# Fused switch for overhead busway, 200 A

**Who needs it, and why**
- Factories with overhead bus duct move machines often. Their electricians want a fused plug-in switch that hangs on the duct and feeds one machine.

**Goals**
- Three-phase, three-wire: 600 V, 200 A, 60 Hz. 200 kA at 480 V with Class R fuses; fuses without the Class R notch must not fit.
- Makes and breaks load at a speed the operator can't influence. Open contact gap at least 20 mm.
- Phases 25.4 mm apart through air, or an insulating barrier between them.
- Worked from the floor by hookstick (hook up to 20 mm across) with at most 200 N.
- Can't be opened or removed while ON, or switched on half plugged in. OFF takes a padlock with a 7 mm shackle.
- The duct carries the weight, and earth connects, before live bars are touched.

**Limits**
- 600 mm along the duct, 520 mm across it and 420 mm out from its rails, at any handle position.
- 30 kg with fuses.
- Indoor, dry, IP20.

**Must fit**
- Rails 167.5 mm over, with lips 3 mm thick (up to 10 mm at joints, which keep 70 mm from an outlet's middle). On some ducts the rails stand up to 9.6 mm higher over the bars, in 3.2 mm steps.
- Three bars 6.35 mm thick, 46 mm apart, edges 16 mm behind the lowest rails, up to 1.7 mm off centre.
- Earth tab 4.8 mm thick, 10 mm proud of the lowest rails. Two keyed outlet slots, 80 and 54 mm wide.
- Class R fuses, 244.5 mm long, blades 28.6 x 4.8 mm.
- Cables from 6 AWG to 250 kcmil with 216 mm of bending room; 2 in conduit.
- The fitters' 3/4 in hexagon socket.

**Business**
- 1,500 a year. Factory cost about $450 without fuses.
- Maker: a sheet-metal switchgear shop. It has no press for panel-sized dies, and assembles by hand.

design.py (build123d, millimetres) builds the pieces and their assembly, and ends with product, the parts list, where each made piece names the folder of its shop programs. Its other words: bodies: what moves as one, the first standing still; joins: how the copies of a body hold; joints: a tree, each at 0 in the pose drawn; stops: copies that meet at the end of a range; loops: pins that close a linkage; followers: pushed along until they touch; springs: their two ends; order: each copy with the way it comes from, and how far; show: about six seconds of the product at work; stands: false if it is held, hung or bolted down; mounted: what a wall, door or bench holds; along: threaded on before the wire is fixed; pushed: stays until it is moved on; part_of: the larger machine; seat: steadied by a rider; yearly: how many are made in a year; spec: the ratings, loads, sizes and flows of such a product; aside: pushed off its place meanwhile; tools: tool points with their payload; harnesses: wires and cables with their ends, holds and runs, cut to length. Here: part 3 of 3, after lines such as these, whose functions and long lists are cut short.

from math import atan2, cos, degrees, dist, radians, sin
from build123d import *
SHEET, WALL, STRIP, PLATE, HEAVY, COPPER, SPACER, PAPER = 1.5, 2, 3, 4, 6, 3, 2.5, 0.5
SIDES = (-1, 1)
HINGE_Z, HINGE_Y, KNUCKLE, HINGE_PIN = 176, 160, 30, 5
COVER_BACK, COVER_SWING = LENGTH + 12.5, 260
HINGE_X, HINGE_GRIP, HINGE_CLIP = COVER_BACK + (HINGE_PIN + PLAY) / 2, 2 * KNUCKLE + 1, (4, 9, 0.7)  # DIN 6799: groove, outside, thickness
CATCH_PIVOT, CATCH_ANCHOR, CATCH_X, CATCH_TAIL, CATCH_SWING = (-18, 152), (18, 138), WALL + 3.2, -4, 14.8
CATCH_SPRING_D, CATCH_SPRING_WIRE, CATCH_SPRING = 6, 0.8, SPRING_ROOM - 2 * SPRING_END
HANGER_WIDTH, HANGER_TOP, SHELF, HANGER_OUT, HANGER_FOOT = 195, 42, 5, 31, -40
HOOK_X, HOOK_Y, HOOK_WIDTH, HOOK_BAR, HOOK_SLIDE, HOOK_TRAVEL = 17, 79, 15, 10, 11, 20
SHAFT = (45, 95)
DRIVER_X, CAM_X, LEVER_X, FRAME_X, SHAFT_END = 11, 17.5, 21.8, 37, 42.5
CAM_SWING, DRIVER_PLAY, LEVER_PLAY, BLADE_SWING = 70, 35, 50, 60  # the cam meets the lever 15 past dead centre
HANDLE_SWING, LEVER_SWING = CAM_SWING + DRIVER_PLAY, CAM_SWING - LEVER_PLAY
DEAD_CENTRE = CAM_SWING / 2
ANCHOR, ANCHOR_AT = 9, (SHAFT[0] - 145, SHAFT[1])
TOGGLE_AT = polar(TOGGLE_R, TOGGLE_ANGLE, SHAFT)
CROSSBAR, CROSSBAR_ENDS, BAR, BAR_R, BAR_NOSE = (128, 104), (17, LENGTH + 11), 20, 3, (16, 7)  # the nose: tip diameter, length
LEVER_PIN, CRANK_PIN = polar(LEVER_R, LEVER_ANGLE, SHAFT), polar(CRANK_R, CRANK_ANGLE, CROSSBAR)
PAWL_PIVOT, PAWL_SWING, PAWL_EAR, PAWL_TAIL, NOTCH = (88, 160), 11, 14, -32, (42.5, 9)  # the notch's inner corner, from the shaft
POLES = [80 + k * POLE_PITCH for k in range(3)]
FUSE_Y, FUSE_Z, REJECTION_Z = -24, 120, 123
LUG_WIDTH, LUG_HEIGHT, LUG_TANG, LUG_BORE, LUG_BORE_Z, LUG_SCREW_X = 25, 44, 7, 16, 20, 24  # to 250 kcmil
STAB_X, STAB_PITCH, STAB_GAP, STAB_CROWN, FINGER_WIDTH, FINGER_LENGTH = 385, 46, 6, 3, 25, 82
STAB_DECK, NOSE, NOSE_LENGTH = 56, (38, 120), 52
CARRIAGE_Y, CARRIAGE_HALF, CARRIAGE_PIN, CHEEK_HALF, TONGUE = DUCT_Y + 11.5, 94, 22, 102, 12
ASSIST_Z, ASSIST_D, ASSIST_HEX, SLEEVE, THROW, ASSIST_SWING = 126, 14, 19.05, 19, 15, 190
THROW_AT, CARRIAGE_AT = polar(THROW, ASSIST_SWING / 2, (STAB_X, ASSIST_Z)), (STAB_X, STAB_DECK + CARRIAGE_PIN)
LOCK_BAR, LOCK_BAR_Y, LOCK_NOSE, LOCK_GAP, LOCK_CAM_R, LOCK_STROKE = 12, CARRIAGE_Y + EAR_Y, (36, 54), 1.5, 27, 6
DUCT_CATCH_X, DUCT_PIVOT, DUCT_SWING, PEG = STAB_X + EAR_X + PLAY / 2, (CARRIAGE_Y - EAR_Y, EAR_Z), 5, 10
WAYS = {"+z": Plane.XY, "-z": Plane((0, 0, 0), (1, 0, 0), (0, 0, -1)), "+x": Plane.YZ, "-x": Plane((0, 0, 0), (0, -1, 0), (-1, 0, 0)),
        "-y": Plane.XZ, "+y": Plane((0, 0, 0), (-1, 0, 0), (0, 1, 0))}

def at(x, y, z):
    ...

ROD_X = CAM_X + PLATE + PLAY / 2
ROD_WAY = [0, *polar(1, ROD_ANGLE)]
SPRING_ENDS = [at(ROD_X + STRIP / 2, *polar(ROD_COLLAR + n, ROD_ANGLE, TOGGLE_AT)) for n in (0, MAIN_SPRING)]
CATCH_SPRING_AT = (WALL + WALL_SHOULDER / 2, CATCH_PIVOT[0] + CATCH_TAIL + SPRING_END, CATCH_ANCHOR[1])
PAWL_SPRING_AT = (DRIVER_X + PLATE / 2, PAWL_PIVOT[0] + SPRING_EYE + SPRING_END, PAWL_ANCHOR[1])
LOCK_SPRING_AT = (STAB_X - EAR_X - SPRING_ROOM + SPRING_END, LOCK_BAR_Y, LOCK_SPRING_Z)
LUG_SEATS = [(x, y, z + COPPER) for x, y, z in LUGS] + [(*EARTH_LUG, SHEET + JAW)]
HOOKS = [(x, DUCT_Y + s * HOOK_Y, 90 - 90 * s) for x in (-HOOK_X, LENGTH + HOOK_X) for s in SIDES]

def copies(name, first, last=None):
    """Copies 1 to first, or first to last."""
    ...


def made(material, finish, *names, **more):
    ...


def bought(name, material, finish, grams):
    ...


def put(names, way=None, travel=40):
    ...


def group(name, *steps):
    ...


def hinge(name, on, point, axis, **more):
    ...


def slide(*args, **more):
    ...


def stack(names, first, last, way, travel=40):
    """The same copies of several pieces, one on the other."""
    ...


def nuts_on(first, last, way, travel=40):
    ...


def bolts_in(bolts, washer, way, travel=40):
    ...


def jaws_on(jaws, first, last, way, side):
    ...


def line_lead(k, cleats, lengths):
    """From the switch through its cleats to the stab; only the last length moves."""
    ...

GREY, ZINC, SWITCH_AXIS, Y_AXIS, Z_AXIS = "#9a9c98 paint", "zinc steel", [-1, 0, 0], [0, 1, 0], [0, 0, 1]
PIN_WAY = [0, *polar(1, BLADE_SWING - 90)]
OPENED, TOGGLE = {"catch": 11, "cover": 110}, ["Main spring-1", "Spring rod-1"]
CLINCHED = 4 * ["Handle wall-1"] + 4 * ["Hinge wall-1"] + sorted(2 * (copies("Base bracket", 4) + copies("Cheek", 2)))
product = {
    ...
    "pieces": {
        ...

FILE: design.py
        **made("spring steel", "blackened steel", "Main spring", "Catch spring", "Blade spring"),
        **made("stainless spring steel 301", "stainless steel", "Jaw spring", "Stab spring", flexible=True),
        **made("copper ETP", "silver", "Fixed contact", "Hinge post", "Blade", "Blade spacer", "Strap A", "Strap B", "Strap C", "Earth strap"),
        **made("copper CuCr1Zr", "silver", "Fuse jaw", "Inner finger", "Outer finger"),  # rolled and aged to a yield of 380 MPa
        **made("copper CuCr1Zr", "silver", "Earth jaw", folder="fuse_jaw"),
        **made("aluminium 6061-T6", "tin", "Lug"),
        **made("BMC", "#3a3634 plastic", "Switch base", "Load base", "Stab base", "Arc chute", "Line shield", "Lead cleat"),
        **made("steel DC01", "nickel", "Arc plate"),
        **made("G10 laminate", "#b9bd8c plastic", "Crossbar"),
        **made("PC V0", "#2a2a2a plastic", "Stab guard"),
        **made("aramid paper", "#e4dcc4 plastic", "Liner", "Frame liner"),
        **made("aramid paper", "#e4dcc4 plastic", "Cover liner", folder="frame_liner"),
        **{name: {"bought": size} for name, size in {
            "Wall screw": "ISO7045 M5x8", "Wall washer": "DIN137 M5", "Wall nut": "CLINCH M5", "Clinch nut": "CLINCH M6", "Lock washer": "DIN137 M6",
            "Hinge clip": "DIN6799 4", "Shield rivet": "RIVET 5x4.5", "Catch washer": "ISO7089 M8", "Hanger bolt": "ISO4017 M6x14",
            "Frame bolt": "ISO4017 M6x10", "Cheek bolt": "ISO4017 M6x10", "Hook bolt": "ISO4017 M6x25", "Hook washer": "ISO7089 M6",
            "Handle bolt": "ISO4017 M8x16", "Handle lock washer": "DIN137 M8", "Cam washer": "ISO7089 M12", "Shaft clip": "DIN6799 9",
            "Base screw": "ISO7045 M6x20", "Blade bolt": "ISO4017 M5x30", "Blade washer": "ISO7089 M5", "Blade nut": "ISO7040 M5",
            "Chute screw": "TAPPING 4.2x13", "Guard screw": "TAPPING 4.2x13", "Jaw screw": "ISO7045 M5x14", "Jaw nut": "ISO4032 M5",
            "Carriage screw": "ISO7045 M5x25", "Carriage nut": "ISO7040 M5", "Lug screw": "ISO4026 M14x25", "Line bolt": "ISO4017 M8x25",
            "Lug bolt": "ISO4017 M8x35", "Earth bolt": "ISO4017 M8x25", "Terminal nut": "ISO4032 M8", "Stop rivet": "RIVET 5x7.5", "Jaw washer": "ISO7089 M5",
            "Strap screw": "TAPPING 4.2x13", "Cleat screw": "TAPPING 4.2x16", "Finger screw": "TAPPING 4.2x16", "Stud washer": "ISO7089 M8"}.items()},
        **dict.fromkeys(("Handle washer", "Terminal washer"), bought("large or penny washer ISO7093 M8, 24 x 2, zinc steel", "steel", ZINC, 6)),
        "Carriage washer": bought("large or penny washer ISO7093 M5, 15 x 1, zinc steel", "steel", ZINC, 1.2),
        "Hinge pin": bought("headed pin 5 x 65 with a groove for DIN 6799 4", "steel", ZINC, 11),
        "Shim ring": bought("shim ring 20 x 28 x 2, steel, DIN 988", "steel", "steel", 4.7),
        "Friction spring": bought("disc spring DIN 2093 C, 40 x 20.4 x 1, 2.3 high free, 850 N as fitted at 1.7", "spring steel 51CrV4", "phosphated, dark grey", 7.3),
        "Cross pin": bought("slotted spring pin ISO 8752 4 x 30, heavy duty, 11.24 kN", "spring steel", "oiled spring steel", 1.8),
        "Assist pin": bought("slotted spring pin ISO 8752 5 x 28, heavy duty, 17.54 kN", "spring steel", "oiled spring steel", 2.6),
        "Rejection pin": bought("slotted spring pin ISO 8752 4 x 50, heavy duty, 11.24 kN", "spring steel", "oiled spring steel", 3),
        "Lug pin": bought("slotted spring pin ISO 8752 3 x 10, heavy duty, 6.32 kN", "spring steel", "oiled spring steel", 0.3),
        "Conical washer": bought("conical spring washer DIN 6796 M8, 18 x 8.4 x 2", "spring steel", "phosphated, dark grey", 3.1),
        "Jaw cone": bought("conical spring washer DIN 6796 M5, 11 x 5.3 x 1.2", "spring steel", "phosphated, dark grey", 0.7),
        "Line sleeve": bought("compression limiter sleeve M8, 16 x 8.2 x 5.5", "steel", ZINC, 6),
        "Lug sleeve": bought("compression limiter sleeve M8, 16 x 8.2 x 10", "steel", ZINC, 12),
        "Cable lug": bought("tubular crimp lug 70 mm2 M8, 250 A", "copper", "tin", 45),
        "Fuse": bought("knife-blade fuse UL 248 Class RK5, 200 A, 600 V, 200 kA", "glass melamine and copper", "#d8cfb4 plastic", 700),
    },
    "bodies": {
        "box": ["Box-1"],
        "cover": ["Cover-1", "Keeper-1", "Cover liner-1"],
        "catch": ["Catch-1"],
        "pawl": ["Pawl-1"],
        "lock bar": ["Lock bar-1"],
        "duct catch": ["Duct catch-1", "Link rivet-8"],
        "handle": ["Handle-1", "Handle shaft-1", "Handle washer-1", "Handle lock washer-1", "Handle bolt-1", "Shim ring-1", "Driver-1",
                   "Cam washer-1", "Shaft clip-1"],
        "cam": ["Cam-1", "Operating pin-1", "Link rivet-1"],
        "rod": ["Spring rod-1"],
        "seat": ["Spring seat-1"],
        "lever": ["Lever-1", "Link rivet-2"],
        "link": ["Link-1"],
        # The blade pairs float along the crossbar, each on its own post, and toe in onto their spacers when open
        "blades": ["Crossbar-1", "Crank-1", "Link rivet-3", "Flag-1", "Lock flag-1",
                   *copies("Crossbar hub", 2), *copies("Cross pin", 2), *copies("Blade", 6),
                   *[name for kind in ("spacer", "bolt", "spring", "washer", "nut") for name in copies("Blade " + kind, 3)]],
        "assist": ["Assist shaft-1", "Assist crank-1", "Lock crank-1", "Lock cam-1", "Assist drive-1", "Indicator-1", "Assist pin-1", *copies("Link rivet", 6, 7)],
        "near link": ["Assist link-1"],
        "far link": ["Assist link-2"],
        "stabs": ["Stab base-1", "Stab guard-1", *copies("Guard screw", 2), *copies("Inner finger", 3), *copies("Outer finger", 3),
                  *copies("Stab spring", 3), *copies("Finger screw", 6), *copies("Stud washer", 3),
                  *[name for kind in ("Line bolt", "Cable lug", "Conical washer", "Terminal nut") for name in copies(kind, 4, 6)],
                  *[name for kind in ("screw", "washer", "nut") for name in copies("Carriage " + kind, 4)],
                  *copies("Carriage bracket", 2), *copies("Link rivet", 4, 5)],
        **{f"hook seat-{k}": [f"Hook washer-{k}", f"Lock washer-{k}"] for k in (1, 2, 3, 4)},
        **{name.lower(): [name] for name in copies("Hook", 4) + copies("Hook bolt", 4) + copies("Lug screw", 4) + copies("Fuse", 3)},
    },
    "joins": [
        *[[name, "Box-1", "weld"] for name in copies("Base bracket", 4)],  # spot welds
        *[[name, "Hinge wall-1", "weld"] for name in copies("Hinge leaf", 2)],
        ["Keeper-1", "Cover-1", "weld"], ["Lock bracket-1", "Handle wall-1", "weld"],
        ["Stop post-1", "Frame-1", "weld"], ["Anchor post-1", "Frame-1", "weld"], ["Operating pin-1", "Cam-1", "weld"],  # TIG welds
        ["Assist crank-1", "Assist shaft-1", "weld"], ["Lock crank-1", "Assist shaft-1", "weld"], ["Indicator-1", "Assist drive-1", "weld"],
        ["Lock cam-1", "Assist shaft-1", "weld"], ["Crossbar hub-1", "Crank-1", "weld"], ["Crossbar hub-2", "Flag-1", "weld"],
        *[[name, "Handle wall-1", "weld"] for name in copies("Pawl post", 2)],
        *[[name, piece, "stake"] for name, piece in zip(copies("Link rivet", 8), (
            "Cam-1", "Lever-1", "Crank-1", "Carriage bracket-1", "Carriage bracket-2", "Assist crank-1", "Lock crank-1", "Duct catch-1"))],
        *[[name, "Handle wall-1", "stake"] for name in copies("Wall rivet", 2)],
        # The nuts are clinched: the sheet flows into a groove of the shank
        *[[name, piece, "press"] for name, piece in zip(copies("Clinch nut", 20) + copies("Wall nut", 12), CLINCHED + 12 * ["Box-1"])],
        # The spring pins are drawn as fitted; free, they are 0.3 to 0.6 larger than their holes
        *[[name, "Crossbar-1", "press"] for name in copies("Cross pin", 2)],
        ["Assist pin-1", "Assist shaft-1", "press"], ["Assist pin-1", "Assist drive-1", "press"],
        *[[f"Rejection pin-{k}", f"Strap {pole}-1", "press"] for k, pole in enumerate("ABC", 1)],
        *[[f"Lug pin-{k}", f"Lug-{k}", "press"] for k in (1, 2, 3, 4)],
        *[[name, "Box-1", "glue"] for name in copies("Liner", 3)],  # self-adhesive
        ["Frame liner-1", "Frame-1", "glue"], ["Cover liner-1", "Cover-1", "glue"],
    ],
    "joints": [
        # Handle, cam and lever turn on one shaft, with free play between them; the handle's 105 degrees are the sum of these three
        hinge("switch", "box", at(LEVER_X, *SHAFT), SWITCH_AXIS, moves="lever", range=[0, LEVER_SWING], after={"cam": 0}, holds_by=TOGGLE),
        hinge("cam", "lever", at(CAM_X, *SHAFT), SWITCH_AXIS, range=[0, LEVER_PLAY], after={"switch": 0}, holds_by=TOGGLE),
        # The disc spring brakes the handle against the wall, not against the cam
        hinge("handle", "cam", at(0, *SHAFT), SWITCH_AXIS, range=[0, DRIVER_PLAY], holds_by=["Friction spring-1", "Shim ring-1"]),
        hinge("link", "lever", at(LEVER_X + PLATE, *LEVER_PIN), SWITCH_AXIS),
        hinge("blades", "box", at(FRAME_X, *CROSSBAR), SWITCH_AXIS),
        hinge("rod", "cam", at(ROD_X, *TOGGLE_AT), SWITCH_AXIS),
        slide("seat", "rod", SPRING_ENDS[1], ROD_WAY, range=[-12, 0]),
        hinge("assist", "box", at(STAB_X, CARRIAGE_Y, ASSIST_Z), Y_AXIS, range=[0, ASSIST_SWING]),
        *[hinge(name, "assist", at(THROW_AT[0], CARRIAGE_Y + s * CARRIAGE_HALF, THROW_AT[1]), Y_AXIS) for s, name in zip(SIDES, ("near link", "far link"))],
        slide("stabs", "box", at(STAB_X, CARRIAGE_Y, STAB_DECK), [0, 0, -1]),
        hinge("catch", "box", at(CATCH_X, *CATCH_PIVOT), SWITCH_AXIS, range=[0, CATCH_SWING]),
        hinge("cover", "box", at(HINGE_X, 0, HINGE_Z), Y_AXIS, range=[0, COVER_SWING], after={"catch": OPENED["catch"]}, holds_by="hand"),
        hinge("pawl", "box", at(DRIVER_X, *PAWL_PIVOT), SWITCH_AXIS, range=[0, PAWL_SWING]),
        slide("lock bar", "box", at(*LOCK_SPRING_AT), SWITCH_AXIS, range=[0, LOCK_STROKE]),
        hinge("duct catch", "box", at(DUCT_CATCH_X, *DUCT_PIVOT), [1, 0, 0], range=[-0.5, DUCT_SWING + 0.5]),
        # The hangers are also set in steps of 3.2, by moving their bolts to other holes
        *[slide(f"hook seat-{k}", "box", at(x, y, SHELF), [0, cos(radians(turn)), 0], range=[0, HOOK_SLIDE],
                holds_by=[f"Hook washer-{k}", f"Hanger-{(k + 1) // 2}"]) for k, (x, y, turn) in enumerate(HOOKS, 1)],
        *[slide(f"hook-{k}", f"hook seat-{k}", at(x, y, SHELF - STRIP), Z_AXIS, range=[-HOOK_TRAVEL, 0]) for k, (x, y, _) in enumerate(HOOKS, 1)],
        *[hinge(f"hook bolt-{k}", f"hook-{k}", at(x, y, SHELF), Z_AXIS, type="screw", pitch=1, range=[0, 360 * HOOK_TRAVEL], comes_out=True)
          for k, (x, y, _) in enumerate(HOOKS, 1)],
        *[hinge(f"lug screw-{k}", "box", at(x + LUG_SCREW_X, y, z + LUG_HEIGHT), Z_AXIS, type="screw", pitch=2, range=[-1410, 3600], comes_out=True,
                after=OPENED) for k, (x, y, z) in enumerate(LUG_SEATS, 1)],
        *[slide(f"fuse-{k}", "box", at(x, FUSE_Y, FUSE_Z), Z_AXIS, range=[0, 21], comes_out=True, after=OPENED,
                holds_by=[f"Fuse jaw-{2 * k}", f"Fuse-{k}"]) for k, x in enumerate(POLES, 1)],
    ],
    "stops": [
        *[{"joint": "handle", "at": end, "between": ["Driver-1", "Operating pin-1"]} for end in (0, DRIVER_PLAY)],
        *[{"joint": "cam", "at": end, "between": ["Operating pin-1", "Lever-1"]} for end in (0, LEVER_PLAY)],
        *[{"joint": "switch", "at": end, "between": ["Lever-1", "Stop post-1"]} for end in (0, LEVER_SWING)],
        *[{"joint": "assist", "at": end, "between": ["Indicator-1", f"Assist stop-{k}"]} for k, end in enumerate((0, ASSIST_SWING), 1)],
        {"joint": "catch", "at": 0, "between": ["Catch-1", "Handle wall-1"]},
        {"joint": "catch", "at": CATCH_SWING, "between": ["Catch-1", "Cover-1"]},
        {"joint": "cover", "at": 0, "between": ["Cover-1", "Box-1"]},
        {"joint": "cover", "at": COVER_SWING, "between": ["Cover-1", "Hanger-2"]},
        {"joint": "pawl", "at": PAWL_SWING, "between": ["Pawl-1", "Driver-1"]},
    ],
    "loops": [
        {"between": ["link", "blades"], "at": at(LEVER_X + PLATE, *CRANK_PIN), "axis": SWITCH_AXIS},
        {"between": ["rod", "box"], "type": "slot", "at": at(ROD_X, *ANCHOR_AT), "axis": SWITCH_AXIS, "along": ROD_WAY},
        *[{"between": [name, "stabs"], "at": at(STAB_X, CARRIAGE_Y + s * CARRIAGE_HALF, CARRIAGE_AT[1]), "axis": Y_AXIS}
          for s, name in zip(SIDES, ("near link", "far link"))],
    ],
    "followers": [
        {"joint": "seat", "between": ["Spring seat-1", "Anchor post-1"], "toward": 1},
        {"joint": "pawl", "between": ["Pawl-1", "Keeper-1"], "toward": 1},
        {"joint": "lock bar", "between": ["Lock bar-1", "Lock cam-1"], "toward": -1},
        {"joint": "duct catch", "between": ["Duct catch-1", "Stab base-1"], "pushed": True},
        *[{"joint": f"hook-{k}", "between": [f"Hook bolt-{k}", f"Lock washer-{k}"], "toward": -1} for k in (1, 2, 3, 4)],
    ],
    "springs": [
        {"copy": "Main spring-1", "from": ["rod", SPRING_ENDS[0]], "to": ["seat", SPRING_ENDS[1]]},
        *[{"copy": f"Catch spring-{k}", "from": [body, at(*start)], "to": ["box", at(*(Vector(start) + WAYS[way].z_dir * CATCH_SPRING))]}
          for k, (body, start, way) in enumerate((("catch", CATCH_SPRING_AT, "+y"), ("pawl", PAWL_SPRING_AT, "+y"), ("lock bar", LOCK_SPRING_AT, "+x")), 1)],
    ],
    # The leads come crimped to their lugs, with the barrels sleeved, and hang from their cleats until their stab ends are bolted on
    "harnesses": [line_lead(1, (1, 4, 5), (18, 70, 175, 149)), line_lead(2, (2, 6), (18, 153, 149)), line_lead(3, (3,), (18, 170))],
    # Pieces that are welded together are plated or powder-coated before the next piece goes on
    "order": [
        put("Box-1"), put(copies("Wall nut", 6), "+x"), put(copies("Wall nut", 7, 12), "-x"),
        *[group(f"bracket {k}", put(f"Base bracket-{k}"), put(copies("Clinch nut", 2 * k + 7, 2 * k + 8), "-z")) for k in (1, 2, 3, 4)],
        *[put(f"@bracket {k}", "+z", 200) for k in (1, 2, 3, 4)],
        put(["Long shield-1", "Short shield-1"], "-z"), put(copies("Shield rivet", 4), "-z"),
        put(copies("Assist stop", 2), "+y"), put(copies("Stop rivet", 4), "-y"), put(copies("Liner", 3), "+z", 200),
        *[group(f"lug {k}", put(f"Lug-{k}"), put(f"Lug pin-{k}", "-z"), put(f"Lug screw-{k}", "+z")) for k in (1, 2, 3, 4)],
        put("Earth bolt-1", "-z"), put("Earth strap-1", "+z", 200), put("@lug 4", "+z", 200), *nuts_on(10, 10, "+z"),
        *jaws_on(copies("Earth jaw", 2), 13, 14, "-z", "-x"), *stack(["Jaw washer", "Jaw nut"], 13, 14, "+z"),
        group("load block", put("Load base-1"), *stack(["Jaw nut", "Jaw washer"], 7, 12, "+z"), put(["Strap A-1", "Strap B-1", "Strap C-1"], "+z", 60),
              put(copies("Strap screw", 7, 12), "+z"), put(copies("Rejection pin", 3), "+z"), *jaws_on(copies("Fuse jaw", 7, 12), 7, 12, "+z", "+y"),
              put(copies("Lug sleeve", 3), "-z", 60), put(copies("Terminal washer", 4, 6), "-z", 60), put(copies("Lug bolt", 3), "-z", 80),
              *[put(f"@lug {k}", "+z", 60) for k in (1, 2, 3)], *nuts_on(7, 9, "+z")),
        put("@load block", "+z", 200), *bolts_in(copies("Base screw", 5, 8), 13, "+z"),
        *[group(f"chute {k}", put(f"Arc chute-{k}"), put(copies("Arc plate", 5 * k - 4, 5 * k), "-y")) for k in (1, 2, 3)],
        *[group(f"blades {k}", put(f"Blade bolt-{k}"), *[put(name, "+x") for name in (
            f"Blade-{2 * k - 1}", f"Blade spacer-{k}", f"Blade-{2 * k}", f"Blade spring-{k}", f"Blade washer-{k}", f"Blade nut-{k}")]) for k in (1, 2, 3)],
        group("switch", put("Switch base-1"), *stack(["Jaw nut", "Jaw washer"], 1, 6, "+z"), put(copies("Hinge post", 3), "+z", 60),
              put(copies("Strap screw", 6), "+z"), *jaws_on(copies("Fuse jaw", 6), 1, 6, "+z", "-y"),
              *stack(["Line sleeve", "Terminal washer", "Line bolt"], 1, 3, "+z"), *stack(["Fixed contact", "Cable lug"], 1, 3, "-z", 70), *nuts_on(1, 3, "-z"),
              put(copies("Lead cleat", 6), "-z"), put(copies("Cleat screw", 12), "-z"),
              *[put(f"@blades {k}", "+z", 120) for k in (1, 2, 3)]),
        group("toggle", put("Cam-1"), put("Operating pin-1", "-x"), put("Spring rod-1", "+x"), put("Link rivet-1", "+x"),
              put("Main spring-1", ROD_WAY, 120), put("Spring seat-1", ROD_WAY)),
        *[group(name.lower(), put(f"{name}-1"), put(f"Crossbar hub-{k}", way)) for k, name, way in ((1, "Crank", "+x"), (2, "Flag", "-x"))],
        group("linkage", put("Link-1"), put("Lever-1", "-x"), put("Link rivet-2", "+x"), put("@crank", "+x"), put("Link rivet-3", "-x")),
        group("stack", put("Handle shaft-1"), put("Driver-1", "+x"), put("Cam washer-1", "+x"), put("@toggle", "+x"), put("@linkage", "+x"),
              put("Shaft clip-1", "+z", 20)),
        group("mechanism", put("Frame-1"), put(["Stop post-1", "Anchor post-1"], "-x"), put("Frame liner-1", "+x"), put("@stack", "-x")),
        put("@mechanism", "+z", 240), *bolts_in(copies("Frame bolt", 3), 21, "-z"), {**put("Lock bar-1"), "path": [[25, 0, 0], [0, 0, 200]]},
        put("@switch", "+z", 200), *bolts_in(copies("Base screw", 4), 9, "+z"),
        group("crankshaft", put("Assist shaft-1"), put("Assist crank-1", "-y"), put("Lock cam-1", "+y", 130), put("Lock crank-1", "+y", 130)),
        *[group(f"side {k}", put(f"Carriage bracket-{k}"), put(f"Assist link-{k}", way), put(f"Link rivet-{k + 3}", way)) for k, way in ((1, "+y"), (2, "-y"))],
        *[group(f"cheek {k}", put(f"Cheek-{k}"), put(copies("Clinch nut", 2 * k + 15, 2 * k + 16), "+z")) for k in (1, 2)],
        *[group(f"stab {k}", put(f"Inner finger-{k}"), put(f"Outer finger-{k}", "-y"), put(f"Stab spring-{k}", "-x")) for k in (1, 2, 3)],
        group("plug assist", put("Stab base-1"), put(copies("Line bolt", 4, 6), "+z"), put(copies("Stud washer", 3), "+z"),
              *[put(f"@stab {k}", "+z", 130) for k in (1, 2, 3)], put(copies("Finger screw", 6), "+z"),
              put("@side 1", "+z"), put("@side 2", "+z"), put(copies("Carriage screw", 4), "+z"), *stack(["Carriage washer", "Carriage nut"], 1, 4, "-z"),
              put("@crankshaft", "-x", 90), put("Link rivet-6", "+y"), put("Link rivet-7", "-y"), put("@cheek 1", "-y"), put("@cheek 2", "+y", 130),
              put("Duct catch-1", "+x"), put("Link rivet-8", "-x", 15)),
        {**put("@plug assist", "+z", 270), "aside": {"Lock bar-1": [-19, 0, 0]}}, *bolts_in(copies("Cheek bolt", 4), 17, "-z"), put("Catch spring-3", "-y"),
        put(copies("Cable lug", 4, 6), "+z", 25), *nuts_on(4, 6, "+z"), put("Stab guard-1", "+x", 130), put(copies("Guard screw", 2), "+z"),
        put("Lock flag-1", "+y", 25), put("Crossbar-1", "+x", 480), put("Cross pin-1", PIN_WAY, 35),
        put(copies("Line shield", 3), "+z", 120), *[put(f"@chute {k}", "+z", 120) for k in (1, 2, 3)], put(copies("Chute screw", 9), "+z", 120),
        group("drive", put("Assist drive-1"), put("Indicator-1", "+y")),
        put("@drive", "+y", 50), put("Assist pin-1", "+z"),
        group("handle end", put("Handle wall-1"), put("Lock bracket-1", "-x"), put(copies("Pawl post", 2), "+x"), put(copies("Clinch nut", 4), "+x"),
              put("Catch washer-1", "+x"), put("Catch washer-2", "+x"), put("Catch-1", "+x"), put(copies("Wall rivet", 2), "+x"), put("Catch spring-1", "-z", 10),
              put("Pawl-1", "+x"), put("Catch spring-2", "+x"), put(copies("Shaft clip", 2, 3), "+z", 20)),
        put("@handle end", "-x"), *stack(["Wall washer", "Wall screw"], 1, 6, "-x"),
        group("hinge end", put("Hinge wall-1"), put(copies("Hinge leaf", 2), "+x"), put(copies("Clinch nut", 5, 8), "-x")),
        put("@hinge end", "+x"), *stack(["Wall washer", "Wall screw"], 7, 12, "+x"), put("@flag", "+x"), put("Cross pin-2", PIN_WAY),
        *stack(["Hanger plate", "Hanger"], 1, 1, "-x"), *bolts_in(copies("Hanger bolt", 2), 5, "-x"),
        *stack(["Hanger plate", "Hanger"], 2, 2, "+x"), *bolts_in(copies("Hanger bolt", 3, 4), 7, "+x"),
        put(copies("Hook", 4), "-z", 45), put(copies("Hook washer", 4), "+z"), *bolts_in(copies("Hook bolt", 4), 1, "+z"),
        *[put(name, "-x") for name in ("Friction spring-1", "Shim ring-1", "Handle-1", "Handle washer-1", "Handle lock washer-1", "Handle bolt-1")],
        put(copies("Fuse", 3), "+z", 120),
        group("lid", put("Cover-1"), put(["Keeper-1", "Cover liner-1"], "-z")),
        {**put("@lid", "+z", 80), "aside": {"Catch-1": [0, 7, 0]}}, put("Hinge pin-1", "-y", 70),
        put("Hinge pin-2", "+y", 70), put(copies("Hinge clip", 2), "-z", 20),
    ],
    "show": [
        {"move": {"assist": ASSIST_SWING}, "seconds": 1.2},
        {"move": {"handle": DRIVER_PLAY}, "seconds": 0.3},
        {"move": {"cam": DEAD_CENTRE, "switch": 0}, "seconds": 0.4},
        {"move": {"cam": LEVER_PLAY, "switch": 0, "handle": LEVER_SWING}, "seconds": 0.1},
        {"move": {"cam": LEVER_PLAY, "switch": LEVER_SWING, "handle": 0}, "seconds": 0.1},  # snaps on, ahead of the hand
        {"move": {"handle": DRIVER_PLAY}, "seconds": 0.4},
        {"move": {"handle": 0}, "seconds": 0.5},
        {"move": {"cam": DEAD_CENTRE - LEVER_SWING, "switch": LEVER_SWING}, "seconds": 0.4},
        {"move": {"cam": 0, "switch": LEVER_SWING, "handle": DRIVER_PLAY - LEVER_SWING}, "seconds": 0.1},
        {"move": {"cam": 0, "switch": 0, "handle": DRIVER_PLAY}, "seconds": 0.1},  # snaps off
        {"move": {"handle": 0}, "seconds": 0.3},
        {"move": {"catch": OPENED["catch"]}, "seconds": 0.4},
        {"move": {"cover": OPENED["cover"]}, "seconds": 1.8},
    ],
    "stands": False,
    "mounted": copies("Hanger", 2) + copies("Hanger plate", 2),
    "part_of": "busway",
    "spec": {
        # Blades, contacts, jaws, stabs and pivots are assembled with contact grease, for a friction of about 0.15
        # 200 kA holds with Class R fuses, the only ones that the clips take, at 480 V
        "volts": 600, "amps": 200, "hz": 60, "ka": 200, "bil_kv": 6, "watts_lost": 110, "cooling": "AN", "ip": "IP20", "grams": 26900,
        "mates": [["Cable lug-1", "lug M8"], ["Line bolt-4", "stud M8"], ["Earth bolt-1", "stud M8"],
                  *[[name, "plug-in busway bar 6.35"] for name in copies("Inner finger", 3)],
                  *[[name, "busway housing rails 167.5"] for name in copies("Hanger", 2)],
                  ["Earth jaw-1", "busway earth tab 4.8"], ["Fuse jaw-7", "UL 248 Class R clips 200 A 600 V"], ["Hinge wall-1", "conduit knockout 2 in"]],
        "swap": {"pull": [0, 0, 1], "grip": "Box-1", "release": "assist", "live": False, "tools": True},  # in OFF, with the hooks slid out
        "work": [{"drive": "switch", "by": "arm", "out": "blades", "travel": BLADE_SWING},  # the arm charges the main spring, which throws the blades
                 {"drive": "assist", "by": "arm", "out": "stabs", "travel": 2 * THROW, "newtons": 350}],
    },
}
